We need a small tracked tank chassis to sell to robot-kit suppliers. They pass it on to schools and hobby builders, who put their own battery, controller and driver board on top, so we ship it without electronics. Plan on 3,000 a year. It must drive both ways, steer, and turn on the spot. Supply is 12 V, and the usual driver boards give 2 A a channel. I want at least 0.8 m/s at 12 V with nothing aboard.

It has to fit their kit box, so at most 210 mm long, 270 mm wide and 70 mm high, and no more than 700 g bare. The top needs a flat area of 110 by 75 mm for boards, with a way through for the leads. Rated payload is 5 kg. Most builds will carry about 1 kg, on classroom floors and short carpet, dry and indoors. It should run straight and turn on the spot at either load. Keep 15 mm of clearance between the tracks, because there are always cables on the floor. A teacher should be able to mend a broken track, or change a wheel or a motor, with hand tools. And it should look like a tank from the side, since that's what sells it to the kids.

We assemble and do light machining ourselves. Around us we have the usual suppliers: foundries, moulders, turned-parts and gear shops, sheet metal, stamping, wire goods, rubber, 3D printing, and catalogue motors and fasteners.

## Design

## What turning on the spot asks of the drive

Loaded with 5 kg, the chassis weighs about 5.6 kg, or 55 N.

- **Straight:** if rolling takes a tenth of the weight, each track pulls 2.7 N.
- **Turning:** the tracks skid sideways. With all the weight on the end wheels, each track pulls friction × weight × half the wheelbase ÷ the distance between tracks.

That ratio favours a short, wide machine. I use a 122.8 mm wheelbase and tracks 195 mm apart. Filling the 210 mm length would allow about 150 mm between end wheels, and would raise the turning pull by a fifth.

## Layout choices

| Choice | Taken | Alternative | Why the alternative loses |
|---|---|---|---|
| Steering | a motor for each track | one motor, differential and brakes | can't run the tracks against each other |
| Motors | across the frame, straight onto the sprockets | lengthwise, with bevel gears | adds a gear pair and bearings a side; across, two motors of 47 mm to their tags fit in 140 mm |
| Track | moulded links on steel pins | toothed rubber belt | fewer pieces and quieter, but a tear scraps the whole belt; a link is changed singly |
| Frame | flat deck on two bent side plates | moulded tub | a large mould for 3,000 a year |

Each side has a driven sprocket at the rear, a road wheel and an idler. The sprocket's axis is 1.3 mm lower than the wheels', so all three bear on the lower run.

## Drive: torque needed against torque given

The bought gear motor is 33 mm across: 350 rpm at 12 V, 0.1 N m rated, 0.42 N m and 2 A stalled. That is all the boards give. A motor 5 mm shorter stalls at 0.25 N m and 1.2 A, which is 0.08 N m less than a turn on carpet with 5 kg asks for.

The sprocket has 20 teeth at 7.8 mm pitch, so a turn moves the track 156 mm: 0.156 × 350 / 60 = 0.91 m/s. Its pitch radius is 24.9 mm, which gives 4 N a track at the rating and 17 N stalled.

| Case | Torque a side | Result |
|---|---|---|
| Straight, 5 kg | 2.7 N × 24.9 mm = 0.07 N m | within rating |
| Turning, 1 kg, friction 0.6 | 0.6 × 16 N × 61.4/195 × 24.9 mm = 0.075 N m; 0.095 with a tenth of the weight added as rolling drag | about at the rating |
| Turning, 5 kg, friction 0.3 | 0.13 N m; 0.20 with the same drag added (estimate, to be tested) | seconds only |
| Turning, 5 kg, friction 0.6 | 0.26 N m; 0.33 with the same drag added (estimate, to be tested) | seconds only |

At 0.33 N m the motor draws about 1.6 A and still runs at 350 × (1 − 0.33 / 0.42) = 75 rpm, so a full turn on the spot takes about 3 s. It stalls there if its tags get only 12 × 0.33 / 0.42 = 9.4 V, so the driver board must lose less than 2.6 V.

The output shaft stands 8 mm off the motor's middle. I turn that offset toward the floor, which lifts the can and leaves 19.6 mm under it. A centred can would leave 11.6 mm and miss the 15 mm.

An aluminium coupling locks on the shaft's flat with a set screw. Its 12 mm hexagon drives the sprocket. Its 10 mm deep bore stops on the shaft's end, which lines the sprocket up with the wheels and keeps the coupling 1 mm off the gearbox bush.

## Keeping the track on in a skid

Each link has two guide horns that run between the two discs of every wheel, with 0.3 mm each side. The horns taper to 0.8 mm at the tip and the rims facing them are chamfered, so a displaced link is led back into line.

The sprocket has two toothed rings. One pushes on the links' outer lugs, the other works in a window 28.7 mm further in. Four keys, five teeth apart, keep the rings in phase whichever way they are assembled.

There are 52 links a side. The idler's axle has 4.5 mm of travel, which takes up 9 mm of track, more than one link. Slack beyond that comes out by removing a link.

## Wheels on fixed screws

Each wheel turns on an M4 × 50 socket screw that two nuts clamp to the side plate. If half the loaded weight, 27 N, lands on one wheel, the screw bends over 21 mm at the outer nut: 27 × 21 / 3.0 mm³ = 190 MPa in the thread's core. In a skid, 0.6 × 27 N = 16 N sideways at the floor, 29.4 mm below, adds about 160 MPa. In reverse, track pull of 2 × 17 N on the idler brings the total to about 420 MPa. A class 8.8 screw yields at 640 MPa.

The wheel has two plain journals, each 6 mm long, both on the screw's smooth shank, with room for grease between them. Ball bearings would run longer, but at 360 rpm in a classroom I accept plain bores.

## Deck and side plates

All three are 1.9 mm aluminium 5052. With 50 N in its middle and the tracks 97.5 mm to each side, the deck sees 25 × 97.5 = 2,440 N mm / 42 mm³ = 58 MPa at the section through its lead holes; 5052-H32 yields at about 160 MPa. The plates stand on edge, and two tabs on each bend inward under the deck.

## Pieces and processes

| Piece | Material | Process | What it asks of the shape |
|---|---|---|---|
| Deck | aluminium 5052-H32 | laser cut, tumbled | flat, no forming |
| Side plates | aluminium 5052-H32 | laser cut, bent, drilled, tumbled | inside radius equal to the sheet; reliefs beside the tabs |
| Track link, 104 | PA6 | moulded | parted through the pins; a slide from each edge cores the bores |
| Track pin, 104 | steel C10C | cold headed, knurled, blackened | one wire diameter; the knurl raises the grip |
| Sprocket halves, wheel halves, dishes | ABS | moulded | even walls, 0.5 to 1° of draft on deep walls, round partings |
| Coupling | aluminium 6061-T6 | turned from hexagon bar | the bar's own flats drive |

At 312,000 links a year moulding is the plain choice. For 3,000 frames a blanking die isn't worth making. Nylon suits the links, which rub on their pins; the wheels and sprockets are ABS, which takes up little water and so keeps its press fits.

Bought parts are the motors, screws, nuts and washers. The M3 screws have a dry locking patch, since liquid threadlocker cracks ABS.

## Leads

The motors end in bare solder tags. The buyer's leads go up through a 12 mm hole in the deck, just ahead of the motors.

## Assembly and repair

1. Bolt the deck to the side plates.
2. Screw the motors to the plates, then fit couplings and sprockets.
3. Press the wheels together, grease them, set 0.3 mm of end play at the outer nut with a feeler, and bolt them to the plates.
4. Pin each track on the bench, wrap it round with the idler slid back, press in the last pin and set the slack.

A broken link is brought to the front of the idler. There it is ahead of the plate and deck, so a thin punch reaches the pin from inside. A wheel comes off by its inner nut once the track is opened, because the guide horns stand between its discs. A motor takes longer, because its screws are behind the sprocket: the track is opened, and sprocket and coupling come off first.

## Check against the brief

| Target | Verdict |
|---|---|
| 210 × 270 × 70 mm | met: 183 mm with the idler fully forward, 240 mm over the pin heads, 61.4 mm over the deck screws |
| 700 g | open until a motor is weighed: about 640 g, of which the motors are 240 g by estimate; each may weigh up to 150 g |
| 0.8 m/s unladen | met by calculation with 12 V at the tags: 0.91 m/s at 350 rpm; the loss to track drag and the driver board may reach 12%, and is to be tested |
| 12 V, 2 A a channel | in doubt: 2 A stalled, with nothing in hand for the motor's tolerance, which its supplier must state; a sudden reversal at full speed can briefly draw nearly twice that, so the buyer must be asked to ramp it in the controller |
| 15 mm clearance | met: 19.5 mm under the side plates |
| Flat top 110 × 75 mm | met: 124 mm between screw heads, 87 mm at the notch; a board that size covers most of the lead hole, so it needs spacers |
| 5 kg, standing and straight | met by calculation: 0.07 N m of the 0.1 rated; rolling drag to be tested |
| Holding a straight line, either load | not shown: motors 1% apart in speed curve the path to a 20 m radius; the supplier must state their match, or the buyer be asked to trim them |
| Turn on the spot, 1 kg | met by calculation up to friction 0.6: 0.095 N m, against 0.42 stalled. Only 5% of the rating is in hand, on guessed drag; carpet to be tested |
| Turn on the spot, 5 kg | met by calculation on a smooth floor, for the few seconds of a turn: 0.20 N m. Doubtful on carpet, which asks for 0.26 + 0.07 = 0.33 N m, and the motor stalls at 0.42 N m. That is over three times its rating, and a driver board that loses 2.6 V or more stalls it, as a common L298 would. The buyer must be asked for low-loss boards, or the motor must change; carpet and the motor's heat are to be tested |
| Mend with hand tools | met; the motor is the slow one, and its leads need a soldering iron |
| Tank look | met: spoked sprockets, dished wheels, imitation bolt heads |

Trade-offs I accept, save the first, which stays open:

- The sprocket has no outboard bearing, so the gearbox's bush carries weight and track pull. That puts 32 N × 25 mm / 6.3 mm³ = 127 MPa in the 4 mm shaft, and a skid adds about 70. This bending reverses with every turn, and the shaft's flat is a notch: the motor's supplier must state the side load allowed, or the sprocket needs an outboard bearing. The bush's life is to be tested.
- The plain wheel bores will wear and want grease.
- Both motors sit at the rear, so heavy loads belong forward.
- The deck's top face is only 0.2 mm above the tracks, so a board wider than the deck needs spacers.

design.py (build123d, millimetres) builds the pieces and their assembly, and ends with product, the parts list, where each made piece names the folder of its shop programs. Its other words: bodies: what moves as one, the first standing still; joins: how the copies of a body hold; joints: a tree, each at 0 in the pose drawn; loops: pins that close a linkage; couples: gears, screws, belts and cables; rolls: how it runs on the floor; order: each copy with the way it comes from, and how far; show: about six seconds of the product at work; along: threaded on before the wire is fixed; carries: the load of its use; yearly: how many are made in a year; spec: the ratings, loads, sizes and flows of such a product; drives: what moves each axis; tools: tool points with their payload. Part 1 of 2:

FILE: design.py
"""Mini tracked tank chassis: an aluminium deck on two side plates, two gear motors and two tracks of pinned links."""

import functools
import math

from build123d import *


# Frame. X runs forward, Y to the left, Z up.
SHEET = 1.9
DECK_L, DECK_W, DECK_TOP, DECK_CORNER = 95, 140, 59, 1.5
NOTCH_W, NOTCH_DEEP, NOTCH_R = 64, 8, 5
LEAD_HOLE_X, LEAD_HOLE_D = -34, 12
SMALL_HOLE_PITCH, SMALL_HOLE_D = 20, 2.5
DECK_SCREW_X, DECK_SCREW_Y = 42.5, 65
M3, M4, M3_PITCH, M3_CLEAR, M4_CLEAR = 3, 4, 0.5, 3.4, 4.5
PLATE_IN = DECK_W / 2
PLATE_OUT = PLATE_IN + SHEET
PLATE_REAR, PLATE_FRONT, PLATE_BOTTOM, PLATE_TOP, PLATE_CORNER = -83, 68, 19.5, 54.5, 2.5
TAB_W, TAB_L, TAB_CORNER = 22, 12.5, 2
TAB_X = (-46.5, (DECK_L - TAB_W) / 2)
TAB_TOP = DECK_TOP - SHEET
BEND_R = SHEET
BEND_START = TAB_TOP - SHEET - BEND_R
RELIEF_W = 1.6  # a relief beside each tab keeps the bend from tearing
IDLER_SLOT = 4.5  # the idler's travel sets the slack, and takes up more than one link

# Track link: the pin in the fingers is the origin, the bar lies one pitch along X, Y runs in from the outer edge, the tread faces +Z.
PITCH, LINKS, TRACK_W = 7.8, 52, 44
TRACK_OUT = 119.5
KNUCKLE_R, HINGE_GAP = 1.7, 0.2
BAR_TOP, BAR_W, BAR_END_L, BAR_END_H = 3.2, 2.4, 4.5, 1.7
BAR_NOTCH_Y, BAR_NOTCH_W, BAR_NOTCH_DEEP = (13.2, 23.6, 34), 1.8, 0.4
LUG_SLOT_Y, LUG_SLOT_L, LUG_SLOT_W, LUG_SLOT_FLOOR = 2.6, 2.6, 1, 1.8
FINGERS = ((5.8, 9.6), (14.6, 20.4), (25, 28.4), (35.2, 39.6))
WEB_FROM, WEB_TO, WEB_UNDER, WEB_TOP, WEB_EDGE = 3.4, 41.2, -1.4, 0, 2
RIB_T, RIB_TOP, RIB_SPREAD = 0.8, KNUCKLE_R + HINGE_GAP, 1.2
WINDOW_FROM, WINDOW_TO = FINGERS[2][1], 32.6
HORN_Y, HORN_T, HORN_ROOT, HORN_TIP, HORN_TOP = (5.8, 23), 1.8, 3.6, 2.6, -7
HORN_SHOULDER, HORN_TIP_T = -3.2, 0.8  # from its shoulder on, the flank that guides tapers to the tip
WEB_BEVEL, WEB_BEVEL_H = 0.5, 0.9  # under each edge that a tooth passes
POCKET_CORNER = 0.4
PIN_D, PIN_L, PIN_HEAD_D, PIN_HEAD_H = 1.2, 43.5, 2.4, 0.5
PIN_POINT_D, PIN_POINT_L = 0.4, 1.5  # the point finds the inner bores, whose mouths no core pin can chamfer
PIN_KNURL_D, PIN_KNURL_L = 1.35, 4  # over the crests that the knurl raises from the wire
BAR_BORE, FINGER_BORE = 1.25, 1.45  # only the knurl's crests grip the bar; the fingers swing on the shank
FINGER_BORE_X = 0.1  # the play lies on the slack side of the pin, so a taut track keeps the sprocket's pitch

# Running gear. Wheels and sprockets have z = 0 on the track's outer edge, and +Z points outward.
DRAFT = 1
WALL, LEAD, SLIP = 1.5, 0.3, 0.1  # wall, lead-in chamfer, play of a slip fit
PRESS, DISH_PRESS = 0.04, 0.07  # interference on the spigots and on the dish's cup: about 8 MPa of hoop stress in ABS
GRIP_L, SEAT_STEP = 2.8, 0.3  # a spigot grips on two lands, of which the one at its tip is a step smaller
WHEEL_R = 24.4
TRACK_PLAY = 0.1  # the track runs slack on its wheels and clears their gate marks
ROLL_R = WHEEL_R + TRACK_PLAY + KNUCKLE_R
AXLE_Z = ROLL_R + BAR_TOP
SPROCKET_X, ROAD_X, IDLER_X = -63.5, -2, 59.3
TYRE_FACE, TYRE_BACK, TYRE_EDGE_R, TYRE_STEP_R, TYRE_STEP, TYRE_T = 0.5, -4.6, 1, 22, 0.4, 1.6
RIM_LEAD, RIM_LEAD_H = 0.6, 1  # across and deep: the chamfer on each rim that faces the guide horns
DISH_R, DISH_FLAT_R, DISH_RIM, DISH_FLOOR, DISH_T, DISH_LAND = 19.5, 9.3, 0, -5.2, 1.2, 0.6
DISH_SEAM = 0.6  # round the dish's rim; it takes the dish's gate mark
HUB_RING_R, HUB_LIP_R, HUB_STEP, HUB_RECESS_R = 7.7, 5.4, 0.5, 4.5
HUB_BOLTS, HUB_BOLT_R, HUB_BOLT_D, HUB_BOLT_H = 6, 6.6, 1.5, 0.9
DISH_CUP_R, CUP_RELIEF, DISH_GAP = 5.7, 0.2, 0.2
HEAD_SEAT = -12.8
CUP_END = HEAD_SEAT - DISH_T
SPIGOT_TOP = CUP_END - WALL
AXLE_BORE, AXLE_CORE, JOURNAL_L = 4.2, 4.8, 6  # a journal in each half of the wheel, and between them a room for silicone grease
SPIGOT_R, SPIGOT_L, HUB_R = 3.9, 12, 4.1
DRUM_RIM, DRUM_BACK, DRUM_CONE = -24.2, -34.5, 4
AXLE_L, AXLE_SHANK = 50, 26.5  # ISO 4762 M4 x 50, and the length under its head that is sure to be plain
END_PLAY = 0.3  # set at the outer nut with a feeler; that nut is held while the inner one locks both to the plate
WASHER_D, WASHER_HOLE, WASHER_T = 16, 4.3, 1.2
M4_NUT_AF, M4_NUT_H, M3_NUT_AF, M3_NUT_H = 7, 3.2, 5.5, 2.4
HUB_END = PLATE_OUT + WASHER_T + M4_NUT_H + END_PLAY / 2 - TRACK_OUT
AXLE_HEAD = HEAD_SEAT + END_PLAY / 2
JOURNAL_END = AXLE_HEAD - AXLE_SHANK + END_PLAY  # beyond it the hub stands clear of the screw's thread

TEETH = 20
PITCH_R = PITCH / 2 / math.sin(math.pi / TEETH)
SPROCKET_Z = PITCH_R + BAR_TOP  # sprocket and wheels all bear on the lower run
ROOT_R, TIP_R, TOOTH_ROOT_W, TOOTH_TIP_R, TOOTH_T = 23.1, 27.3, 5, 0.9, 2
TOOTH_TAPER_R, TOOTH_TAPER = 24, 0.5  # from that radius to its tip each side of a tooth falls in by so much
RING_FACE, BAND_R, BAND_H = -0.8, (20.7, 22.9), 0.5
RING_BOLT_D, RING_BOLT_H = 1.3, 0.7
SPOKES, SPOKE_W, SPOKE_CROWN, WINDOW_R, WINDOW_CORNER, SPOKE_EDGE_R = 10, 2, 0.8, 18, 1.2, 0.5
RIM_BACK = -4.5
BOSS_R, BOSS_FACE, BOSS_BACK, RECESS_R = 11.2, -5, -10, 5.5
SPOKE_BACK = ((BOSS_R + 0.5, BOSS_BACK), (WINDOW_R - 1, RIM_BACK))  # clears the guide horns
RECESS_FLOOR, RECESS_FLOOR_T = -15.5, 2
PLUG_R, PLUG_TOP, PLUG_END = 7.1, BOSS_FACE - 2, RECESS_FLOOR - RECESS_FLOOR_T
KEYS, KEY_W = 4, 1.2  # wedged in their slots without play, and five teeth apart, so the two rings are in phase every way round
INNER_RING_FACE = -(WINDOW_FROM + WINDOW_TO - TOOTH_T) / 2
SLEEVE_R, SLEEVE_END = 8.5, -26.5
COUPLING_AF, COUPLING_D, COUPLING_L, COUPLING_HEX_L = 12, 11.5, 27, 10  # up to its shoulder
COUPLING_END = PLUG_END - WALL
PILOT_D, PILOT_L = 6, RECESS_FLOOR - COUPLING_END  # through both sprockets' floors, so that the screw draws its washer onto metal
SPROCKET_WASHER_D, SPROCKET_WASHER_HOLE, SPROCKET_WASHER_T = 9, 3.2, 0.8  # ISO 7093 M3
COUPLING_THREAD_L, COUPLING_TAP_HOLE_L, SET_SCREW_AT, CHAMFER = 8.5, 10.5, 5, 0.5
BORE_DRILL, REAM_SHORT, M3_TAP_DRILL, NOSE_R = 3.8, 0.5, 2.5, 0.4
SPROCKET_TURN = 10  # from a pin at the very back of the sprocket
TOOTH_TURN = SPROCKET_TURN + 180 / TEETH

# Gear motor, 33 mm: z = 0 on the gearbox's face, the output shaft on the Z axis, the motor's middle toward +Y.
MOTOR_D, MOTOR_OFFSET = 33, 8
GEARBOX_L, CAN_L, CAP_L = 15.5, 24.5, 2
MOTOR_SCREW_R, MOTOR_SCREW_ANGLES, MOTOR_THREAD_L = 13, (90, 210, 330), 5
BUSH_D, BUSH_H, BUSH_HOLE = 8, 2.5, 8.5
SHAFT_D, SHAFT_FLAT, SHAFT_L, SHAFT_FLAT_L, SHAFT_CHAMFER = 4, 3.5, 13.5, 9, 0.6
# The shaft's end bears on the floor of the coupling's bore: pushed home, the sprocket is in line with the wheels and clear of the bush
COUPLING_BORE_L = PLATE_IN + SHAFT_L - (TRACK_OUT + COUPLING_END - COUPLING_L)
FRONT_WALL, CASE_WALL, GEAR_PLATE_T, GEAR_PIN_D, RUN = MOTOR_THREAD_L, 1.2, 1.5, 2, 0.02
STAGES = ((0.3, 12, 36), (0.4, 12, 30), (0.4, 12, 34))  # module, pinion, wheel: 21.25 to 1 in all
LAYERS = ((-13.8, -11.8), (-11.5, -9), (-8.7, -5.2))  # from and to along Z of each stage
CAN_WALL, MAGNET_T, MAGNET_L, MAGNET_ARC, AIR_GAP = 0.8, 3.5, 16, 130, 0.4
ROTOR_SHAFT_D, ROTOR_BUSH_D, ROTOR_BUSH_L, STACK_L, COMMUTATOR_D, COMMUTATOR_L = 2, 5, 2, 12, 5, 3.5
CAP_BOSS_D, CAP_BOSS_H, CAP_NOTCH_W, CAP_NOTCH_DEEP = 7.5, 2, 4, 2
CAP_NOTCHES, STAKE_W, STAKE_H = 4, 2.4, 0.6
CAP_KEY_ANGLE, CAP_KEY_W, CAP_KEY_L = 90, 3.5, 1.2
CAP_VENT_R, CAP_VENT_L, CAP_VENT_W, CAP_DIMPLE_R, CAP_DIMPLE_D, CAP_MARK_DEEP, TAG_WELL_D = 5.5, 2.5, 1, 9.5, 2.4, 0.5, 5
CAN_BAND_L, CAN_BAND_DEEP, CAN_VENT_W, CAN_VENT_L = 4, 0.1, 2, 2.2
TAG_R, TAG_ANGLE, TAG_W, TAG_T, TAG_L, TAG_EYE_D = 12, 22, 2.8, 0.4, 5, 1.3
CAN_END = -GEARBOX_L - CAN_L
STACK_Z = -GEARBOX_L - 10
BRUSH_Z = CAN_END + 2.5

UP = (Align.CENTER, Align.CENTER, Align.MIN)
DOWN = (Align.CENTER, Align.CENTER, Align.MAX)


def lean(height):
    """How far a drafted wall moves over that height."""
    return abs(height) * math.tan(math.radians(DRAFT))


def drill_point(d):
    return d / 2 / math.tan(math.radians(59))


def polar(r, angle):
    return r * math.cos(math.radians(angle)), r * math.sin(math.radians(angle))


def section(*corners):
    """Half section of a round piece from its corners (r, z), or (r, z, fillet radius)."""
    with BuildSketch(Plane.XZ) as half:
        with BuildLine():
            Polyline([c[:2] for c in corners], close=True)
        make_face()
        for r, z, radius in (c for c in corners if len(c) == 3):
            fillet(half.vertices().sort_by_distance((r, z, 0))[0], radius)
    return half.sketch


# ---- Frame

def deck_outline():
    with BuildSketch() as outline:
        Rectangle(DECK_L, DECK_W)
        with Locations((DECK_L / 2, 0)):
            RectangleRounded(2 * NOTCH_DEEP, NOTCH_W, NOTCH_R, mode=Mode.SUBTRACT)
        fillet([v for v in outline.vertices() if abs(v.X) > DECK_L / 2 - 0.1], DECK_CORNER)
        with Locations((LEAD_HOLE_X, 0)):
            Circle(LEAD_HOLE_D / 2, mode=Mode.SUBTRACT)
            with GridLocations(SMALL_HOLE_PITCH, 0, 2, 1):
                Circle(SMALL_HOLE_D / 2, mode=Mode.SUBTRACT)
        with GridLocations(2 * DECK_SCREW_X, 2 * DECK_SCREW_Y, 2, 2):
            Circle(M3_CLEAR / 2, mode=Mode.SUBTRACT)
    return outline.sketch


def make_deck():
    with BuildPart() as deck:
        extrude(deck_outline(), SHEET)
    return deck.part


MOTOR_SCREWS = [(x, MOTOR_OFFSET + y) for x, y in (polar(MOTOR_SCREW_R, a) for a in MOTOR_SCREW_ANGLES)]


def web_outline():
    """The side plate's upright part, up to where its tabs begin to bend."""
    with BuildSketch() as outline:
        with Locations(((PLATE_REAR + PLATE_FRONT) / 2, (PLATE_BOTTOM + PLATE_TOP) / 2)):
            RectangleRounded(PLATE_FRONT - PLATE_REAR, PLATE_TOP - PLATE_BOTTOM, PLATE_CORNER)
        with Locations([(x, BEND_START) for x in TAB_X]):
            Rectangle(TAB_W, TAB_L, align=(Align.CENTER, Align.MIN), mode=Mode.SUBTRACT)
            with Locations([(side * (TAB_W + RELIEF_W) / 2, SHEET) for side in (-1, 1)]):
                SlotOverall(3.2 * SHEET, RELIEF_W, rotation=90, mode=Mode.SUBTRACT)
        with Locations((ROAD_X, AXLE_Z)):
            Circle(M4_CLEAR / 2, mode=Mode.SUBTRACT)
        with Locations((IDLER_X, AXLE_Z)):
            SlotCenterToCenter(IDLER_SLOT, M4_CLEAR, mode=Mode.SUBTRACT)
        with Locations((SPROCKET_X, SPROCKET_Z)):
            Circle(BUSH_HOLE / 2, mode=Mode.SUBTRACT)
            with Locations(MOTOR_SCREWS):
                Circle(M3_CLEAR / 2, mode=Mode.SUBTRACT)
    return outline.sketch


def make_right_side_plate():
    """The inner face lies on y = 0; the tabs point to +Y."""
    with BuildPart() as plate:
        extrude(Plane.XZ * web_outline(), SHEET, dir=(0, -1, 0))
        with BuildSketch(*[Plane.YZ.offset(x) for x in TAB_X]):
            with BuildLine():
                FilletPolyline((-SHEET / 2, BEND_START - 0.1), (-SHEET / 2, TAB_TOP - SHEET / 2), (TAB_L - SHEET, TAB_TOP - SHEET / 2), radius=BEND_R + SHEET / 2)
            trace(line_width=SHEET)
        extrude(amount=TAB_W / 2, both=True)
        fillet(plate.edges().filter_by(Axis.Z).group_by(Axis.Y)[-1], TAB_CORNER)
        with Locations([(side * DECK_SCREW_X, PLATE_IN - DECK_SCREW_Y, TAB_TOP) for side in (-1, 1)]):
            Hole(M3_CLEAR / 2, SHEET)
    return plate.part


def make_left_side_plate():
    with BuildPart() as plate:
        add(mirror(make_right_side_plate(), Plane.XZ, mode=Mode.PRIVATE))
    return plate.part


# ---- Track

def make_track_link():
    across = lambda y: Plane.XZ.offset(-y)
    with BuildPart() as link:
        # Fingers, chamfered to find their pockets
        for y0, y1 in FINGERS:
            with BuildSketch(across(y0)):
                Circle(KNUCKLE_R)
                with Locations((0, WEB_UNDER)):
                    Rectangle(WEB_EDGE + RIB_T, KNUCKLE_R - WEB_UNDER, align=Align.MIN)
            extrude(amount=y0 - y1)
        chamfer([e for side in link.faces().filter_by(Plane.XZ) for e in side.edges().sort_by(Axis.X)[:-1]], LEAD)

        # Web, with a window for the inner sprocket's teeth
        with BuildSketch(Plane.XY.offset(WEB_UNDER)):
            for y0, y1 in ((WEB_FROM, WINDOW_FROM), (WINDOW_TO, WEB_TO)):
                with Locations((WEB_EDGE, y0)):
                    Rectangle(PITCH - WEB_EDGE, y1 - y0, align=Align.MIN)
        extrude(amount=WEB_TOP - WEB_UNDER)

        # Ribs: two from each finger to the bar, and one along the web's edge between them
        with BuildSketch(Plane.XY.offset(WEB_TOP)):
            for y0, y1 in FINGERS:
                for y, outward in ((y0, -1), (y1, 1)):
                    spread = 0 if y == WINDOW_FROM else outward * RIB_SPREAD
                    with BuildLine():
                        Polyline((WEB_EDGE, y), (PITCH, y + spread), (PITCH, y + spread - outward * RIB_T), (WEB_EDGE, y - outward * RIB_T), close=True)
                    make_face()
            for y0, y1 in ((FINGERS[0][1], FINGERS[1][0]), (FINGERS[1][1], FINGERS[2][0])):
                with Locations((WEB_EDGE, y0 - RIB_T / 2)):
                    Rectangle(RIB_T, y1 - y0 + RIB_T, align=Align.MIN)
            with Locations((PITCH / 2, WINDOW_TO)):
                Rectangle(1.5 * RIB_T, FINGERS[3][0] - WINDOW_TO, align=(Align.CENTER, Align.MIN))
        extrude(amount=RIB_TOP - WEB_TOP)

        # Guide horns, which run between the wheels' two discs
        drafted = HORN_T - 4 * lean(HORN_TOP - WEB_UNDER)
        for y in HORN_Y:
            with BuildSketch(Plane.XY.offset(WEB_UNDER)):
                with Locations((PITCH / 2, y)):
                    Rectangle(HORN_ROOT, HORN_T)
            with BuildSketch(Plane.XY.offset(HORN_TOP)):
                with Locations((PITCH / 2, y)):
                    Rectangle(HORN_TIP, drafted)
            loft(ruled=True)
        fillet(link.edges().group_by(Axis.Z)[0].filter_by(Axis.Y), 0.45 * HORN_TIP)

        # Lead-ins that draw a link back into line: the horns' flanks toward the rims, and the web's edges beside the teeth
        with BuildSketch(Plane.YZ):
            for y, outward in zip(HORN_Y, (-1, 1)):
                flank, tip = y + outward * HORN_T / 2, y + outward * (HORN_TIP_T - drafted / 2)
                with BuildLine():
                    Polyline((flank, HORN_SHOULDER), (tip, HORN_TOP), (flank, HORN_TOP), close=True)
                make_face()
            for y, inward in ((WEB_FROM, 1), (WINDOW_FROM, -1), (WINDOW_TO, 1)):
                with BuildLine():
                    Polyline((y, WEB_UNDER + WEB_BEVEL_H), (y + 2 * inward * WEB_BEVEL, WEB_UNDER - WEB_BEVEL_H), (y, WEB_UNDER - WEB_BEVEL_H), close=True)
                make_face()
        extrude(amount=PITCH, both=True, mode=Mode.SUBTRACT)

        # Cross bar with a lug at each end: round where the wheels and the teeth bear, tapered toward the ground
        with BuildSketch(across(0)):
            with BuildLine():
                foot = ThreePointArc((PITCH - KNUCKLE_R, 0), (PITCH, -KNUCKLE_R), (PITCH + KNUCKLE_R, 0))
                Polyline(foot @ 1, (PITCH + BAR_W / 2, BAR_TOP), (PITCH - BAR_W / 2, BAR_TOP), foot @ 0)
            make_face()
        extrude(amount=-TRACK_W)
        with BuildSketch(Plane.YZ):
            for edge, inward in ((0, 1), (TRACK_W, -1)):
                with BuildLine():
                    nose = TangentArc((edge + inward * BAR_END_L, BAR_TOP), (edge, BAR_END_H), tangent=(-inward, 0))
                    Polyline(nose @ 1, (edge, BAR_TOP), nose @ 0)
                make_face()
            with Locations([(y, BAR_TOP) for y in BAR_NOTCH_Y]):
                Rectangle(BAR_NOTCH_W, 2 * BAR_NOTCH_DEEP)
        extrude(amount=2 * PITCH, mode=Mode.SUBTRACT)
        with BuildSketch(Plane.XY.offset(LUG_SLOT_FLOOR)):
            with Locations((PITCH, LUG_SLOT_Y), (PITCH, TRACK_W - LUG_SLOT_Y)):
                SlotOverall(LUG_SLOT_L, LUG_SLOT_W, rotation=90)
        extrude(amount=BAR_TOP, mode=Mode.SUBTRACT)

        # Pockets under the bar for the next link's fingers, flared at the mouth
        room, mouth = KNUCKLE_R + HINGE_GAP, -KNUCKLE_R
        with BuildSketch(Plane.YZ.offset(PITCH)) as pockets:
            for y0, y1 in ((y0 - HINGE_GAP, y1 + HINGE_GAP) for y0, y1 in FINGERS):
                with BuildLine():
                    Polyline((y0, room), (y0, mouth + LEAD), (y0 - 2 * LEAD, mouth - LEAD), (y1 + 2 * LEAD, mouth - LEAD), (y1, mouth + LEAD), (y1, room), close=True)
                make_face()
            fillet(pockets.vertices().group_by(Axis.Y)[-1], POCKET_CORNER)
        extrude(amount=room, both=True, mode=Mode.SUBTRACT)

        # Bores; the bar's is countersunk where the pin goes in
        with BuildSketch(across(0)):
            with Locations((FINGER_BORE_X, 0)):
                Circle(FINGER_BORE / 2)
            with Locations((PITCH, 0)):
                Circle(BAR_BORE / 2)
        extrude(amount=-TRACK_W, mode=Mode.SUBTRACT)
        chamfer(link.edges().filter_by(GeomType.CIRCLE).group_by(Axis.Y)[0].sort_by(SortBy.RADIUS)[0], LEAD)
    return link.part


def pin_corners(knurl_d=PIN_KNURL_D):
    """The head bears on z = 0; the shank points to -Z. With the wire's own diameter for the knurl's, it is the pin as headed."""
    r, knurl = PIN_D / 2, knurl_d / 2
    return [(0, PIN_HEAD_H), (PIN_HEAD_D / 2, PIN_HEAD_H, 0.2), (PIN_HEAD_D / 2, 0), (knurl, 0), (knurl, -PIN_KNURL_L), (r, -PIN_KNURL_L - LEAD),
            (r, PIN_POINT_L - PIN_L), (PIN_POINT_D / 2, -PIN_L), (0, -PIN_L)]


def make_track_pin():
    with BuildPart() as pin:
        revolve(section(*pin_corners()), Axis.Z)
    return pin.part


# ---- Wheels

def spigot(r, top, end):
    """Corners of a spigot from its root down to its end: a land, a relief and a smaller land. The lands have half the draft, as have the socket's."""
    tip, relief, fall = r - SEAT_STEP, top - end - 2 * GRIP_L, lean(GRIP_L) / 2
    return [(r, top), (r - fall, top - GRIP_L), (tip + lean(relief), top - GRIP_L - LEAD), (tip, end + GRIP_L), (tip - fall + lean(LEAD) / 2, end + LEAD), (tip - LEAD, end)]


def socket(r, top, end):
    """Corners of that spigot's socket from its mouth down."""
    mouth, tip, relief, fall = r - PRESS / 2, r - SEAT_STEP - PRESS / 2, top - end - 2 * GRIP_L, lean(GRIP_L) / 2
    return [(mouth + LEAD, top), (mouth - lean(LEAD) / 2, top - LEAD), (mouth - fall, top - GRIP_L), (mouth - lean(relief), end + GRIP_L + LEAD), (tip, end + GRIP_L), (tip - fall, end)]


def make_wheel_dish():
    """The wheel's face. Its cup is pressed into the narrow disc; the axle's head sits in it, and with the nut keeps all three pieces together."""
    back, hub, lip, cup = DISH_FLOOR - DISH_T, DISH_FLOOR + HUB_STEP, DISH_FLOOR + 2 * HUB_STEP, DISH_CUP_R - CUP_RELIEF
    with BuildPart() as dish:
        revolve(section(
            (HUB_RECESS_R, lip, 0.4), (HUB_LIP_R, lip, 0.3), (HUB_LIP_R, hub), (HUB_RING_R, hub, 0.3), (HUB_RING_R, DISH_FLOOR), (DISH_FLAT_R, DISH_FLOOR),
            (DISH_R - DISH_LAND, DISH_RIM), (DISH_R, DISH_RIM), (DISH_R, DISH_RIM - DISH_T), (DISH_R - DISH_LAND, DISH_RIM - DISH_T), (DISH_FLAT_R, back),
            (DISH_CUP_R, back), (DISH_CUP_R, back - GRIP_L), (cup, back - GRIP_L - LEAD), (cup - lean(CUP_END - back), CUP_END + LEAD),
            (cup - lean(CUP_END - back) - LEAD, CUP_END), (M4_CLEAR / 2, CUP_END), (M4_CLEAR / 2, HEAD_SEAT),
            (HUB_RECESS_R - 2 * lean(HEAD_SEAT - lip), HEAD_SEAT, 0.4)), Axis.Z)
        with BuildSketch(Plane.XY.offset(hub)):
            with PolarLocations(HUB_BOLT_R, HUB_BOLTS):
                Circle(HUB_BOLT_D / 2)
        extrude(amount=HUB_BOLT_H)
        fillet(dish.edges(Select.LAST).group_by(Axis.Z)[-1], 0.4 * HUB_BOLT_D)
    return dish.part


def make_outer_wheel():
    """The narrow disc: a tyre, a cone that backs the dish, a socket for the dish's cup, and a long spigot with the outer journal in it."""
    seat, floor, ring = DISH_RIM - DISH_T - DISH_GAP, DISH_FLOOR - DISH_T - DISH_GAP, TYRE_FACE - TYRE_T
    recess, cup, end, journal = DISH_R + DISH_SEAM, DISH_CUP_R - DISH_PRESS / 2, SPIGOT_TOP - SPIGOT_L, CUP_END - LEAD - JOURNAL_L
    with BuildPart() as wheel:
        revolve(section(
            (recess, TYRE_FACE - TYRE_STEP), (TYRE_STEP_R - TYRE_STEP, TYRE_FACE - TYRE_STEP), (TYRE_STEP_R, TYRE_FACE),
            (WHEEL_R - lean(TYRE_BACK - TYRE_FACE), TYRE_FACE, TYRE_EDGE_R), (WHEEL_R, TYRE_BACK + RIM_LEAD), (WHEEL_R - RIM_LEAD_H, TYRE_BACK),
            (WHEEL_R - WALL, TYRE_BACK), (WHEEL_R - WALL - lean(TYRE_BACK), ring, 0.5), (recess + WALL, ring), (recess + 1, seat - DISH_T),
            (DISH_R - DISH_LAND, seat - DISH_T), (DISH_FLAT_R, floor - DISH_T), (cup + WALL, floor - DISH_T, 0.5),
            (cup + WALL - lean(SPIGOT_TOP - floor), SPIGOT_TOP, 1), *spigot(SPIGOT_R, SPIGOT_TOP, end),
            (AXLE_CORE / 2, end), (AXLE_CORE / 2 - lean(journal - end), journal - LEAD), (AXLE_BORE / 2 + lean(JOURNAL_L) / 2, journal),
            (AXLE_BORE / 2, CUP_END - LEAD), (AXLE_BORE / 2 + LEAD, CUP_END),
            (cup - lean(CUP_END - floor + GRIP_L), CUP_END), (cup, floor - GRIP_L), (cup, floor - LEAD), (cup + LEAD, floor),
            (DISH_FLAT_R, floor), (DISH_R - DISH_LAND, seat), (recess, seat)), Axis.Z)
    return wheel.part


def make_inner_wheel():
    """The wide drum, open toward the narrow disc. Its hub takes that disc's spigot, holds the inner journal, and reaches on to the axle's nut."""
    root, journal, neck, core = DRUM_BACK + DRUM_CONE, JOURNAL_END + JOURNAL_L, SPIGOT_R + WALL, AXLE_CORE / 2
    with BuildPart() as wheel:
        revolve(section(
            *socket(SPIGOT_R, SPIGOT_TOP, SPIGOT_TOP - SPIGOT_L)[::-1], (neck, SPIGOT_TOP), (neck + 0.6 * lean(root - SPIGOT_TOP), root + WALL, 1),
            (DISH_FLAT_R, root + WALL), (DISH_R, DRUM_BACK + WALL), (WHEEL_R - WALL - lean(DRUM_RIM - DRUM_BACK), DRUM_BACK + WALL, 0.6),
            (WHEEL_R - WALL, DRUM_RIM), (WHEEL_R - RIM_LEAD_H, DRUM_RIM), (WHEEL_R, DRUM_RIM - RIM_LEAD),
            (WHEEL_R - lean(DRUM_RIM - DRUM_BACK), DRUM_BACK, 1.5), (DISH_R - 0.3, DRUM_BACK), (DISH_FLAT_R - 0.3, root),
            (HUB_R, root, 1), (HUB_R - lean(HUB_END - root), HUB_END), (core + lean(HUB_END - JOURNAL_END), HUB_END), (core, JOURNAL_END - LEAD),
            (AXLE_BORE / 2, JOURNAL_END), (AXLE_BORE / 2 + lean(JOURNAL_L) / 2, journal),
            (core, journal + LEAD), (core + lean(root - journal), root + WALL / 2)), Axis.Z)
    return wheel.part


# ---- Sprockets

def toothed_ring(face):
    """Twenty teeth with tapered sides, one of them on the X axis, under that height."""
    back = face - TOOTH_T
    with BuildSketch() as tooth:
        with BuildLine():
            tip = CenterArc((TIP_R - TOOTH_TIP_R, 0), TOOTH_TIP_R, -68, 136)
            Polyline(tip @ 1, (ROOT_R - 1, TOOTH_ROOT_W / 2 + 0.2), (ROOT_R - 1, -TOOTH_ROOT_W / 2 - 0.2), tip @ 0)
        make_face()
    with BuildPart() as ring:
        with BuildSketch(Plane.XY.offset(back)) as outline:
            Circle(ROOT_R)
            with PolarLocations(0, TEETH):
                add(tooth.sketch)
            fillet([v for v in outline.vertices() if abs(math.hypot(v.X, v.Y) - ROOT_R) < 0.01], 1.2)
        extrude(amount=TOOTH_T)
        beyond = 2 * TIP_R - TOOTH_TAPER_R
        revolve(section((BAND_R[0], face), (TOOTH_TAPER_R, face), (beyond, face - 2 * TOOTH_TAPER), (TOOTH_TAPER_R, back), (BAND_R[0], back)), Axis.Z, mode=Mode.INTERSECT)
    return ring.part


def key_planes():
    """Upright planes across the keys, just inside the plug's face."""
    return [Plane.YZ.rotated((0, 0, 360 * k / KEYS)).offset(PLUG_R - SEAT_STEP) for k in range(KEYS)]


def both_flanks(*flank):
    """The corners of a key's or a slot's section from those of one flank, bottom first."""
    return [*flank, *((-x, z) for x, z in flank[::-1])]


def make_outer_sprocket():
    ring_back, under, hole = RING_FACE - TOOTH_T, BOSS_FACE - WALL, (PILOT_D + SLIP) / 2
    crown = ((BOSS_R + WINDOW_R) / 2, (BOSS_FACE + RING_FACE) / 2 + SPOKE_CROWN / 2)
    recess = RECESS_R - lean(RECESS_FLOOR)
    with BuildPart() as sprocket:
        # Rim, sloped at the back to lead the guide horns past, and the dish that the rounded spokes are left of
        with BuildSketch(Plane.XZ):
            with BuildLine():
                spoke = ThreePointArc((BOSS_R - 1, BOSS_FACE - 1.6), crown, (WINDOW_R + 0.9, RING_FACE))
                Polyline(
                    spoke @ 1, (BAND_R[0], RING_FACE), (BAND_R[0], RING_FACE + BAND_H), (BAND_R[1], RING_FACE + BAND_H), (BAND_R[1], ring_back),
                    (WINDOW_R + WALL + 0.5, ring_back), (WINDOW_R + WALL / 2, RIM_BACK), *SPOKE_BACK[::-1], (BOSS_R - 1, BOSS_BACK), spoke @ 0)
            make_face()
        revolve(axis=Axis.Z)
        extrude(sprocket_windows(), BOSS_BACK - 1, taper=DRAFT, mode=Mode.SUBTRACT)
        dished = sprocket.faces().filter_by(GeomType.TORUS)[0]
        fillet([e for e in dished.edges() if BOSS_R + LEAD < math.hypot((e @ 0.5).X, (e @ 0.5).Y) < WINDOW_R + LEAD], SPOKE_EDGE_R)
        # Boss and plug, toothed ring, bolt heads
        revolve(section(
            (RECESS_R, BOSS_FACE, 0.4), (BOSS_R - 0.1, BOSS_FACE, 0.3), (BOSS_R, BOSS_BACK), (BOSS_R - WALL + lean(BOSS_BACK - under), BOSS_BACK), (BOSS_R - WALL, under),
            (PLUG_R + LEAD, under), *spigot(PLUG_R, PLUG_TOP, PLUG_END), (hole + LEAD, PLUG_END), (hole, PLUG_END + LEAD), (hole, RECESS_FLOOR),
            (recess, RECESS_FLOOR, 0.5)), Axis.Z)
        add(toothed_ring(RING_FACE))
        with BuildSketch(Plane.XY.offset(RING_FACE + BAND_H)):
            with PolarLocations(sum(BAND_R) / 2, TEETH):
                Circle(RING_BOLT_D / 2)
        extrude(amount=RING_BOLT_H)
        fillet(sprocket.edges().group_by(Axis.Z)[-1], 0.4 * RING_BOLT_D)
        # Keys, from the plug to the boss's wall
        with BuildSketch(*key_planes()) as key:
            Polygon(both_flanks((KEY_W / 2 - lean(GRIP_L), PLUG_TOP - GRIP_L), (KEY_W / 2 + lean(under - PLUG_TOP), under)), align=None)
            chamfer(key.vertices().group_by(Axis.Y)[0], LEAD)
        extrude(amount=BOSS_R - WALL - PLUG_R + 2 * SEAT_STEP)
    return sprocket.part


def sprocket_windows():
    with BuildSketch() as windows:
        Circle(WINDOW_R + 0.1)
        Circle(BOSS_R - 0.6, mode=Mode.SUBTRACT)
        with PolarLocations(WINDOW_R, SPOKES, -180 / TEETH):
            Rectangle(WINDOW_R, SPOKE_W - 0.2, mode=Mode.SUBTRACT)
        fillet([v for v in windows.vertices() if math.hypot(v.X, v.Y) > WINDOW_R - 1], WINDOW_CORNER)
    return windows.sketch


def make_inner_sprocket():
    ring_back, rim, hole = INNER_RING_FACE - TOOTH_T, BAND_R[0] - 1, (PILOT_D + SLIP) / 2
    with BuildPart() as sprocket:
        # Sleeve with the socket for the outer sprocket's plug, and the dish
        revolve(section(
            (hole, PLUG_END), *socket(PLUG_R, PLUG_TOP, PLUG_END)[::-1], (SLEEVE_R, PLUG_TOP), (SLEEVE_R + 0.6 * lean(SLEEVE_END - PLUG_TOP), SLEEVE_END + WALL, 1),
            (BOSS_R, SLEEVE_END + WALL), (rim, INNER_RING_FACE), (BAND_R[1], INNER_RING_FACE), (BAND_R[1], ring_back), (rim, ring_back), (BOSS_R - 0.5, SLEEVE_END),
            (hole + NOSE_R, SLEEVE_END), (hole + NOSE_R, COUPLING_END), (hole, COUPLING_END + NOSE_R)), Axis.Z)
        add(toothed_ring(INNER_RING_FACE))
        # Slots for the keys
        half, floor = (KEY_W - PRESS) / 2, PLUG_TOP - GRIP_L - 2 * SLIP
        with BuildSketch(*key_planes()):
            Polygon(both_flanks((half - lean(floor - PLUG_TOP), floor), (half - lean(LEAD), PLUG_TOP - LEAD), (half + LEAD, PLUG_TOP)), align=None)
        extrude(amount=2 * WALL, mode=Mode.SUBTRACT)
        # Socket for the coupling's 12 mm hexagon
        with BuildSketch(Plane.XY.offset(COUPLING_END)):
            RegularPolygon((COUPLING_AF + SLIP) / 2, 6, major_radius=False)
        extrude(amount=SLEEVE_END - COUPLING_END, taper=-DRAFT / 2, mode=Mode.SUBTRACT)
        chamfer(sprocket.edges().filter_by(GeomType.LINE).filter_by_position(Axis.Z, SLEEVE_END - SLIP, SLEEVE_END + SLIP), LEAD)
    return sprocket.part


def make_coupling():
    """z = 0 at the end that takes the motor's shaft; the set screw comes from +Y."""
    top = COUPLING_L + PILOT_L
    with BuildPart() as coupling:
        with BuildSketch():
            RegularPolygon(COUPLING_AF / 2, 6, major_radius=False)
        extrude(amount=top)
        r, pilot, corner, step = COUPLING_D / 2, PILOT_D / 2, COUPLING_AF / math.sqrt(3) + 0.1, COUPLING_L - COUPLING_HEX_L
        revolve(section((0, 0), (r - CHAMFER, 0), (r, CHAMFER), (r, step), (corner, step + corner - r), (corner, COUPLING_L - corner + r), (r, COUPLING_L),
                        (pilot, COUPLING_L, NOSE_R), (pilot, top - LEAD), (pilot - LEAD, top), (0, top)), Axis.Z, mode=Mode.INTERSECT)
        bore, drill, core, reamed = SHAFT_D / 2, BORE_DRILL / 2, M3_TAP_DRILL / 2, COUPLING_BORE_L - REAM_SHORT
        revolve(section((0, 0), (bore + LEAD, 0), (bore, LEAD), (bore, reamed), (drill, reamed), (drill, COUPLING_BORE_L), (0, COUPLING_BORE_L)), Axis.Z, mode=Mode.SUBTRACT)
        thread, hole = top - COUPLING_THREAD_L, top - COUPLING_TAP_HOLE_L
        revolve(section((0, top), (M3 / 2, top), (M3 / 2, thread), (core, thread), (core, hole), (0, hole - drill_point(M3_TAP_DRILL))), Axis.Z, mode=Mode.SUBTRACT)
        with Locations(Plane((0, r, SET_SCREW_AT), z_dir=(0, 1, 0))):
            Hole(M3 / 2, r)
    return coupling.part


# ---- The bought gear motor

def gear_axes():
    """Rotor, first cluster, second cluster and output shaft, each a stage's centre distance from the next."""
    a, b, c = (module * (pinion + wheel) / 2 for module, pinion, wheel in STAGES)
    rotor, second = (0, MOTOR_OFFSET), polar(c, 40)
    span = math.dist(rotor, second)
    x, y = polar(a, bearing(rotor, second) + math.degrees(math.acos((a * a + span * span - b * b) / (2 * a * span))))
    return [rotor, (x, MOTOR_OFFSET + y), second, (0, 0)]


def bearing(a, b):
    return math.degrees(math.atan2(b[1] - a[1], b[0] - a[0]))


GEAR_AXES = gear_axes()


def spur(stage, wheel):
    """Involute pinion or wheel of a stage, on its layer; the pinion points a tooth at a gap of its wheel."""
    module, teeth = STAGES[stage][0], STAGES[stage][1 + wheel]
    r, pressure = module * teeth / 2, math.radians(20)
    base, root, tip = r * math.cos(pressure), r - 1.25 * module, r + 0.9 * module
    involute = lambda a: math.tan(a) - a
    half = lambda at: math.degrees((math.pi / 2 - 0.1) / teeth + involute(pressure) - involute(math.acos(min(base / at, 1))))
    start = bearing(*GEAR_AXES[stage:stage + 2]) + wheel * (180 + 180 / teeth)
    with BuildSketch(Plane.XY.offset(LAYERS[stage][0])) as gear:
        with BuildLine():
            for middle in (start + 360 * k / teeth for k in range(teeth)):
                rise, fall = ([polar(at, middle + way * half(at)) for at in (root, r, tip)] for way in (-1, 1))
                ThreePointArc(rise)
                Line(rise[-1], fall[-1])
                ThreePointArc(fall)
                Line(fall[0], polar(root, middle + 360 / teeth - half(root)))
        make_face()
    return gear.sketch


def face_width(stage):
    return LAYERS[stage][1] - LAYERS[stage][0]


def make_gearbox_case():
    with BuildPart() as case:
        with Locations((0, MOTOR_OFFSET)):
            Cylinder(MOTOR_D / 2, GEARBOX_L, align=DOWN)
            chamfer(case.edges().filter_by(GeomType.CIRCLE), 0.4)
            with Locations((0, 0, -FRONT_WALL)):
                Cylinder(MOTOR_D / 2 - CASE_WALL, GEARBOX_L, align=DOWN, mode=Mode.SUBTRACT)
            with PolarLocations(MOTOR_D / 2, 3, 30):
                Box(2.4, 3.5, 2, align=DOWN, mode=Mode.SUBTRACT)
        Hole(BUSH_D / 2)
        with Locations(MOTOR_SCREWS):
            Hole(M3 / 2, MOTOR_THREAD_L)
    return case.part


def make_gear_plate():
    """Closes the gearbox, and carries the clusters' two pins."""
    with BuildPart() as plate:
        with Locations((0, MOTOR_OFFSET, -GEARBOX_L)):
            Cylinder(MOTOR_D / 2 - CASE_WALL, GEAR_PLATE_T, align=UP)
            Hole(ROTOR_BUSH_D / 2)
        with Locations([(x, y, -FRONT_WALL) for x, y in GEAR_AXES[1:3]]):
            Cylinder(GEAR_PIN_D / 2, GEARBOX_L - FRONT_WALL, align=DOWN)
        Hole(GEAR_PIN_D / 2 + RUN)
    return plate.part


def make_output_bush():
    with BuildPart() as bush:
        with Locations((0, 0, BUSH_H)):
            Cylinder(BUSH_D / 2, BUSH_H + FRONT_WALL, align=DOWN)
        chamfer(bush.edges().group_by(Axis.Z)[-1], 0.4)
        Hole(SHAFT_D / 2 + RUN)
    return bush.part


def gear_cluster(stage):
    """The wheel of one stage and the pinion of the next, on a hub that fills the pin's length."""
    with BuildPart() as cluster:
        extrude(spur(stage, True), face_width(stage))
        extrude(spur(stage + 1, False), face_width(stage + 1))
        with Locations((0, 0, LAYERS[0][0])):
            Cylinder(0.8 * GEAR_PIN_D, LAYERS[-1][1] - LAYERS[0][0], align=UP)
        Hole(GEAR_PIN_D / 2 + RUN)
    return cluster.part


def make_first_cluster():
    return gear_cluster(0)


def make_second_cluster():
    return gear_cluster(1)


def make_output_shaft():
    with BuildPart() as shaft:
        r, tail, shoulder = SHAFT_D / 2 - RUN / 2, GEAR_PIN_D / 2, LAYERS[0][0]
        revolve(section((0, SHAFT_L), (r - SHAFT_CHAMFER, SHAFT_L), (r, SHAFT_L - SHAFT_CHAMFER), (r, shoulder), (tail, shoulder), (tail, 0.2 - GEARBOX_L), (0, 0.2 - GEARBOX_L)), Axis.Z)
        extrude(spur(2, True), face_width(2))
        with Locations(Rot(0, 0, -TOOTH_TURN) * Pos(0, SHAFT_FLAT, SHAFT_L)):
            Box(SHAFT_D, SHAFT_D, SHAFT_FLAT_L, align=DOWN, mode=Mode.SUBTRACT)
    return shaft.part


def make_motor_can():
    with BuildPart() as can:
        r, front, band = MOTOR_D / 2, -GEARBOX_L, CAN_END + CAN_BAND_L
        revolve(section((ROTOR_BUSH_D / 2, front), (r, front, 1), (r, band), (r - CAN_BAND_DEEP, band), (r - CAN_BAND_DEEP, CAN_END), (r - CAN_WALL, CAN_END),
                        (r - CAN_WALL, front - CAN_WALL), (ROTOR_BUSH_D / 2, front - CAN_WALL)), Axis.Z)
        # Lugs staked into the cap's notches, a notch for the cap's key, and two vents at the seam
        with Locations((0, 0, CAN_END)):
            with PolarLocations(r - CAN_WALL, CAP_NOTCHES, 180 / CAP_NOTCHES):
                Box(CAN_WALL, STAKE_W, STAKE_H, align=DOWN)
            with PolarLocations(r, 1, CAP_KEY_ANGLE):
                Box(4 * CAN_WALL, CAP_KEY_W, CAP_KEY_L, align=UP, mode=Mode.SUBTRACT)
        with Locations((0, 0, front)):
            with PolarLocations(r, 2, CAP_KEY_ANGLE):
                Box(3 * CAN_WALL, CAN_VENT_W, CAN_VENT_L, align=DOWN, mode=Mode.SUBTRACT)
    return can.part


def make_motor_magnet():
    with BuildPart() as magnet:
        with BuildSketch(Plane.XZ):
            with Locations((MOTOR_D / 2 - CAN_WALL - MAGNET_T / 2, STACK_Z)):
                Rectangle(MAGNET_T, MAGNET_L)
        revolve(axis=Axis.Z, revolution_arc=MAGNET_ARC)
    return magnet.part


def make_rotor():
    """Shaft, three wound poles, commutator and pinion."""
    r = MOTOR_D / 2 - CAN_WALL - MAGNET_T - AIR_GAP
    with BuildPart() as rotor:
        with Locations((0, 0, LAYERS[0][1])):
            Cylinder(ROTOR_SHAFT_D / 2, LAYERS[0][1] - CAN_END + ROTOR_BUSH_L + 0.5, align=DOWN)
        with BuildSketch(Plane.XY.offset(STACK_Z)):
            Circle(r)
            Circle(r - 1.5, mode=Mode.SUBTRACT)
            with PolarLocations(r, 3, 60):
                Rectangle(5, 2.5, mode=Mode.SUBTRACT)
            with PolarLocations(r / 2 - 0.5, 3):
                Rectangle(r, 3)
        extrude(amount=STACK_L / 2, both=True)
        with BuildSketch(*[Plane((*polar(0.3 * r, a), STACK_Z), x_dir=(0, 0, 1), z_dir=(*polar(1, a), 0)) for a in (0, 120, 240)]):
            RectangleRounded(STACK_L + 4, 7, 2)
        extrude(amount=0.45 * r)
        with Locations((0, 0, CAN_END + 0.2)):
            Cylinder(COMMUTATOR_D / 2, COMMUTATOR_L + 1, align=UP)
            Cylinder(0.8 * ROTOR_SHAFT_D, CAN_L - CAN_WALL - 0.4, align=UP)
        extrude(spur(0, False), face_width(0))
    return rotor.part


def make_rotor_bush():
    with BuildPart() as bush:
        Cylinder(ROTOR_BUSH_D / 2, ROTOR_BUSH_L, align=UP)
        Hole(ROTOR_SHAFT_D / 2 + RUN)
    return bush.part


def make_end_cap():
    with BuildPart() as cap:
        r, back = MOTOR_D / 2, CAN_END - CAP_L
        revolve(section((0, back - CAP_BOSS_H), (CAP_BOSS_D / 2, back - CAP_BOSS_H, 0.6), (CAP_BOSS_D / 2, back), (r, back, 0.3), (r, CAN_END),
                        (ROTOR_BUSH_D / 2, CAN_END), (ROTOR_BUSH_D / 2, CAN_END - ROTOR_BUSH_L),
                        (ROTOR_SHAFT_D, CAN_END - ROTOR_BUSH_L), (ROTOR_SHAFT_D, back - 1), (0, back - 1)), Axis.Z)
        with BuildSketch(Plane.XY.offset(CAN_END)):
            with PolarLocations(r, CAP_NOTCHES, 180 / CAP_NOTCHES):
                RectangleRounded(2 * CAP_NOTCH_DEEP, CAP_NOTCH_W, CAP_NOTCH_DEEP / 2)
            with PolarLocations(TAG_R, 2):
                Rectangle(TAG_T, TAG_W)
            with PolarLocations(CAP_VENT_R, 4):
                Rectangle(CAP_VENT_W, CAP_VENT_L)
        extrude(amount=-CAP_L, mode=Mode.SUBTRACT)
        # A well round each tag, two dimples, and the key that clocks the cap in the can
        with BuildSketch(Plane.XY.offset(back)):
            with PolarLocations(TAG_R, 2):
                Circle(TAG_WELL_D / 2)
            with PolarLocations(CAP_DIMPLE_R, 2, 180 / CAP_NOTCHES):
                Circle(CAP_DIMPLE_D / 2)
        extrude(amount=CAP_MARK_DEEP, mode=Mode.SUBTRACT)
        with BuildSketch(Plane.XY.offset(CAN_END)):
            with PolarLocations(r, 1, CAP_KEY_ANGLE):
                Rectangle(2 * CAN_WALL, CAP_KEY_W)
            Circle(r, mode=Mode.INTERSECT)
        extrude(amount=CAP_KEY_L)
    return cap.part

def make_brush_tag():
    """A solder tag, and inside the can the leaf that holds its brush on the commutator."""
    tip = CAN_END - CAP_L - TAG_L
    with BuildPart() as tag:
        with BuildSketch(Plane.YZ.offset(TAG_R)):
            with Locations((0, tip)):
                RectangleRounded(TAG_W, BRUSH_Z + 1.5 - tip, 0.7, align=(Align.CENTER, Align.MIN))
            with Locations((0, tip + TAG_W / 2)):
                Circle(TAG_EYE_D / 2, mode=Mode.SUBTRACT)
        extrude(amount=TAG_T / 2, both=True)
        with BuildSketch(Plane.XY.offset(BRUSH_Z)):
            with BuildLine():
                Line((TAG_R, TAG_W / 4), (0, COMMUTATOR_D / 2 + 1.9))
            trace(line_width=0.2)
            with Locations((0, COMMUTATOR_D / 2)):
                Rectangle(2, 2.2, align=(Align.CENTER, Align.MIN))
        extrude(amount=1, both=True)
    return tag.part


# ---- Bought fasteners

def socket_screw(d, length, head_d, key):
    """ISO 4762."""
    with BuildPart() as screw:
        revolve(section((0, d), (head_d / 2, d, d / 10), (head_d / 2, 0), (d / 2, 0), (d / 2, 0.4 - length), (d / 2 - 0.4, -length), (0, -length)), Axis.Z)
        with BuildSketch(Plane.XY.offset(d)):
            RegularPolygon(key / 2, 6, major_radius=False)
        extrude(amount=-0.55 * d, mode=Mode.SUBTRACT)
    return screw.part


def pan_screw(length):
    """ISO 7045, M3."""
    with BuildPart() as screw:
        revolve(section((0, 2.4), (2.8, 2.4, 1.4), (2.8, 0), (M3 / 2, 0), (M3 / 2, 0.4 - length), (M3 / 2 - 0.4, -length), (0, -length)), Axis.Z)
        with Locations((0, 0, 2.4)):
            for turn in (0, 90):
                Box(3, 0.7, 2.8, rotation=(0, 0, turn), mode=Mode.SUBTRACT)
    return screw.part


def button_screw(length):
    """ISO 7380, M3."""
    with BuildPart() as screw:
        with BuildSketch(Plane.XZ):
            with BuildLine():
                dome = RadiusArc((1.2, 1.65), (2.85, 0.3), 3.7)
                Polyline(dome @ 1, (2.85, 0), (M3 / 2, 0), (M3 / 2, 0.4 - length), (M3 / 2 - 0.4, -length), (0, -length), (0, 1.65), dome @ 0)
            make_face()
        revolve(axis=Axis.Z)
        with BuildSketch(Plane.XY.offset(1.65)):
            RegularPolygon(1, 6, major_radius=False)
        extrude(amount=-1.1, mode=Mode.SUBTRACT)
    return screw.part


def make_set_screw():
    """ISO 4026, M3 x 4."""
    with BuildPart() as screw:
        revolve(section((0, 0), (M3 / 2, 0), (M3 / 2, -3.6), (M3 / 2 - 0.4, -4), (0, -4)), Axis.Z)
        with BuildSketch():
            RegularPolygon(0.75, 6, major_radius=False)
        extrude(amount=-1.6, mode=Mode.SUBTRACT)
    return screw.part


def hex_nut(d, af, height):
    """ISO 4032."""
    with BuildPart() as nut:
        with BuildSketch():
            RegularPolygon(af / 2, 6, major_radius=False)
        extrude(amount=height)
        r = af / 2 - 0.05
        revolve(section((d / 2, 0), (r, 0), (r + 1, 0.6), (r + 1, height - 0.6), (r, height), (d / 2, height)), Axis.Z, mode=Mode.INTERSECT)
    return nut.part


def flat_washer(d, hole, thickness):
    with BuildPart() as washer:
        Cylinder(d / 2, thickness, align=UP)
        Hole(hole / 2)
    return washer.part


# ---- The track's way round its wheels

RAMP = ROAD_X - SPROCKET_X
SLOPE = 2 * math.atan((ROLL_R - PITCH_R) / RAMP)
# Length and curvature of each stretch: round the sprocket, forward along the top, round the idler and back along the floor
STRETCHES = [
    (PITCH_R * (math.pi - SLOPE), 1 / PITCH_R), (RAMP, 0), (ROLL_R * SLOPE, 1 / ROLL_R), (IDLER_X - ROAD_X, 0),
    (ROLL_R * math.pi, 1 / ROLL_R), (IDLER_X - SPROCKET_X, 0)]
LOOP = sum(length for length, _ in STRETCHES)


def on_loop(s):
    """The pins' line, s along it from where it runs onto the underside of the sprocket."""
    s, heading = s % LOOP, math.pi
    x, z = SPROCKET_X, SPROCKET_Z - PITCH_R
    for length, bend in STRETCHES:
        step = max(min(s, length), 0)
        turn = step * bend
        chord = 2 * math.sin(turn / 2) / bend if bend else step
        x, z = x + chord * math.cos(heading - turn / 2), z + chord * math.sin(heading - turn / 2)
        s, heading = s - length, heading - turn
    return x, z


@functools.cache
def pin_places(turn):
    """(x, z) of a track's pins when its sprocket has turned forward by so many degrees."""
    whole, part = divmod(turn, 360 / TEETH)
    start = PITCH_R * math.radians(90 + part)
    pitch = PITCH
    for _ in range(4):  # the play in the hinges takes up the last thousandths of each pitch
        marks = [start]
        for _ in range(LINKS):
            s = marks[-1] + pitch
            for _ in range(3):
                s += pitch - math.dist(on_loop(s), on_loop(marks[-1]))
            marks.append(s)
        pitch -= (marks[-1] - start - LOOP) / LINKS
    return [on_loop(marks[(k + int(whole)) % LINKS]) for k in range(LINKS)]


# ---- Places

SIDES = {"right": -1, "left": 1}
WHEELS = [(f"{name} {wheel}", side, x) for name, side in SIDES.items() for wheel, x in (("road wheel", ROAD_X), ("idler", IDLER_X))]
DECK_SCREWS = [(x * DECK_SCREW_X, side * DECK_SCREW_Y) for side in SIDES.values() for x in (-1, 1)]
TURNS = {side: -side * SPROCKET_TURN % (360 / TEETH) for side in SIDES.values()}
PINS = {side: pin_places(turn) for side, turn in TURNS.items()}


def on_axle(side, x, y, z=AXLE_Z, turn=0):
    """A place on an axle, y from the middle, with +Z outward and +Y up, turned forward by so many degrees."""
    return Location(Plane((x, side * y, z), x_dir=(-side, 0, 0), z_dir=(0, side, 0))) * Rot(0, 0, side * turn)


def link_place(side, k):
    """The left track is the right one turned end for end."""
    (x0, z0), (x1, z1) = (PINS[side][k], PINS[side][(k + 1) % LINKS])[::-side]
    return Location(Plane((x0, side * TRACK_OUT, z0), x_dir=(x1 - x0, 0, z1 - z0), z_dir=(side * (z1 - z0), 0, side * (x0 - x1))))


if __name__ == "__main__":
    link, pin, dish, outer_wheel, inner_wheel = make_track_link(), make_track_pin(), make_wheel_dish(), make_outer_wheel(), make_inner_wheel()
    outer_sprocket, inner_sprocket, coupling = make_outer_sprocket(), make_inner_sprocket(), make_coupling()
    case, gear_plate, output_bush, first_cluster, second_cluster = make_gearbox_case(), make_gear_plate(), make_output_bush(), make_first_cluster(), make_second_cluster()
    shaft, can, magnet, rotor, rotor_bush = make_output_shaft(), make_motor_can(), make_motor_magnet(), make_rotor(), make_rotor_bush()
    cap, tag, set_screw = make_end_cap(), make_brush_tag(), make_set_screw()
    washer, sprocket_washer = flat_washer(WASHER_D, WASHER_HOLE, WASHER_T), flat_washer(SPROCKET_WASHER_D, SPROCKET_WASHER_HOLE, SPROCKET_WASHER_T)
    axle, sprocket_screw, deck_screw, motor_screw = socket_screw(M4, AXLE_L, 7, 3), socket_screw(M3, 8, 5.5, 2.5), pan_screw(10), button_screw(6)
    axle_nut, deck_nut = hex_nut(M4, M4_NUT_AF, M4_NUT_H), hex_nut(M3, M3_NUT_AF, M3_NUT_H)
    wheels = [on_axle(side, x, TRACK_OUT, turn=30) for _, side, x in WHEELS]
    sprockets = [on_axle(side, SPROCKET_X, TRACK_OUT, SPROCKET_Z, -side * TOOTH_TURN) for side in SIDES.values()]
    couplings = [place * Pos(0, 0, COUPLING_END - COUPLING_L) for place in sprockets]
    motors = [on_axle(side, SPROCKET_X, PLATE_IN, SPROCKET_Z) for side in SIDES.values()]
    cans = [place * Pos(0, MOTOR_OFFSET) for place in motors]
    links = [link_place(side, k) for side in SIDES.values() for k in range(LINKS)]
    assembly = Compound(children=[
        Pos(0, 0, TAB_TOP) * make_deck(),  # Deck-1
        Pos(0, -PLATE_IN, 0) * make_right_side_plate(),  # Right side plate-1
        Pos(0, PLATE_IN, 0) * make_left_side_plate(),  # Left side plate-1
        *[Pos(x, y, DECK_TOP) * deck_screw for x, y in DECK_SCREWS],  # Deck screw
        *[Pos(x, y, TAB_TOP - SHEET - M3_NUT_H) * deck_nut for x, y in DECK_SCREWS],  # Deck nut
        *[place * case for place in motors],  # Gearbox case
        *[place * gear_plate for place in motors],  # Gear plate
        *[place * output_bush for place in motors],  # Output bush
        *[place * Pos(GEAR_AXES[1]) * first_cluster for place in motors],  # First cluster
        *[place * Pos(GEAR_AXES[2]) * second_cluster for place in motors],  # Second cluster
        *[place * shaft for place in motors],  # Output shaft
        *[place * Rot(0, 0, TAG_ANGLE) * can for place in cans],  # Motor can
        *[place * Rot(0, 0, TAG_ANGLE + turn - MAGNET_ARC / 2) * magnet for place in cans for turn in (90, 270)],  # Motor magnet
        *[place * rotor for place in cans],  # Rotor
        *[place * Pos(0, 0, z) * rotor_bush for place in cans for z in (-GEARBOX_L - CAN_WALL, CAN_END - ROTOR_BUSH_L)],  # Rotor bush
        *[place * Rot(0, 0, TAG_ANGLE) * cap for place in cans],  # End cap
        *[place * Rot(0, 0, TAG_ANGLE + turn) * tag for place in cans for turn in (0, 180)],  # Brush tag
        *[place * Pos(x, y, SHEET) * motor_screw for place in motors for x, y in MOTOR_SCREWS],  # Motor screw
        *[place * coupling for place in couplings],  # Coupling
        *[place * Pos(0, SHAFT_FLAT - SHAFT_D / 2 + 4, SET_SCREW_AT) * Rot(-90, 0, 0) * set_screw for place in couplings],  # Set screw
        *[place * inner_sprocket for place in sprockets],  # Inner sprocket
        *[place * outer_sprocket for place in sprockets],  # Outer sprocket
        *[place * Pos(0, 0, RECESS_FLOOR) * sprocket_washer for place in sprockets],  # Sprocket washer
        *[place * Pos(0, 0, RECESS_FLOOR + SPROCKET_WASHER_T) * sprocket_screw for place in sprockets],  # Sprocket screw
        *[place * inner_wheel for place in wheels],  # Inner wheel
        *[place * outer_wheel for place in wheels],  # Outer wheel
        *[place * dish for place in wheels],  # Wheel dish
        *[place * Pos(0, 0, AXLE_HEAD) * axle for place in wheels],  # Axle screw
        *[on_axle(side, x, y) * washer for _, side, x in WHEELS for y in (PLATE_OUT, PLATE_IN - WASHER_T)],  # Wide washer
        *[on_axle(side, x, y) * axle_nut for _, side, x in WHEELS for y in (PLATE_OUT + WASHER_T, PLATE_IN - WASHER_T - M4_NUT_H)],  # Axle nut
        *[place * link for place in links],  # Track link
        *[place * Pos(PITCH, 0, 0) * Rot(90, 0, 0) * pin for place in links],  # Track pin
    ])


# ---- The product

ACROSS = [0, 1, 0]
GEAR_MOTOR = "gear motor 33 mm with spur gearbox, 12 V, 350 rpm, 0.1 N m, 0.42 N m and 2 A stalled"
STALL_TORQUE, PAYLOAD = 0.42, 5  # N m at 2 A after the gears' losses; kg on the deck
MOTOR_PARTS = {  # copies in one motor, material, finish, grams of each: 120 g in all
    "Gearbox case": (1, "zinc", "zinc", 30), "Gear plate": (1, "steel", "steel", 8), "Output bush": (1, "bronze", "bronze", 2),
    "First cluster": (1, "steel", "steel", 1.5), "Second cluster": (1, "steel", "steel", 2.5), "Output shaft": (1, "steel", "steel", 6),
    "Motor can": (1, "steel", "zinc steel", 19), "Motor magnet": (2, "ferrite", "dark grey paint", 9), "Rotor": (1, "steel", "copper", 30),
    "Rotor bush": (2, "bronze", "bronze", 0.25), "End cap": (1, "PA6", "black plastic", 2), "Brush tag": (2, "brass", "brass", 0.25)}
motor_pieces = {piece: {"bought": GEAR_MOTOR, "material": material, "finish": finish, "grams": grams} for piece, (_, material, finish, grams) in MOTOR_PARTS.items()}
motor_pieces["Gearbox case"]["threads"] = [{"male": False, "d": M3, "pitch": M3_PITCH, "from": [x, y, 0], "to": [x, y, -MOTOR_THREAD_L]} for x, y in MOTOR_SCREWS]
GEAR_TRAIN = [("rotor", "Rotor"), ("first cluster", "First cluster"), ("second cluster", "Second cluster"), ("sprocket", "Output shaft")]
BACK_BEND, FORWARD_BEND = -7, 44  # what two links allow, from straight
SEAT_ROCK, SHOW_STEP = 1, 6  # degrees that a link can rock further into the teeth; degrees of a sprocket in a step
bodies = {"frame": ["Deck-1"]}
joints, couples, loops, joins = [], [], [], []
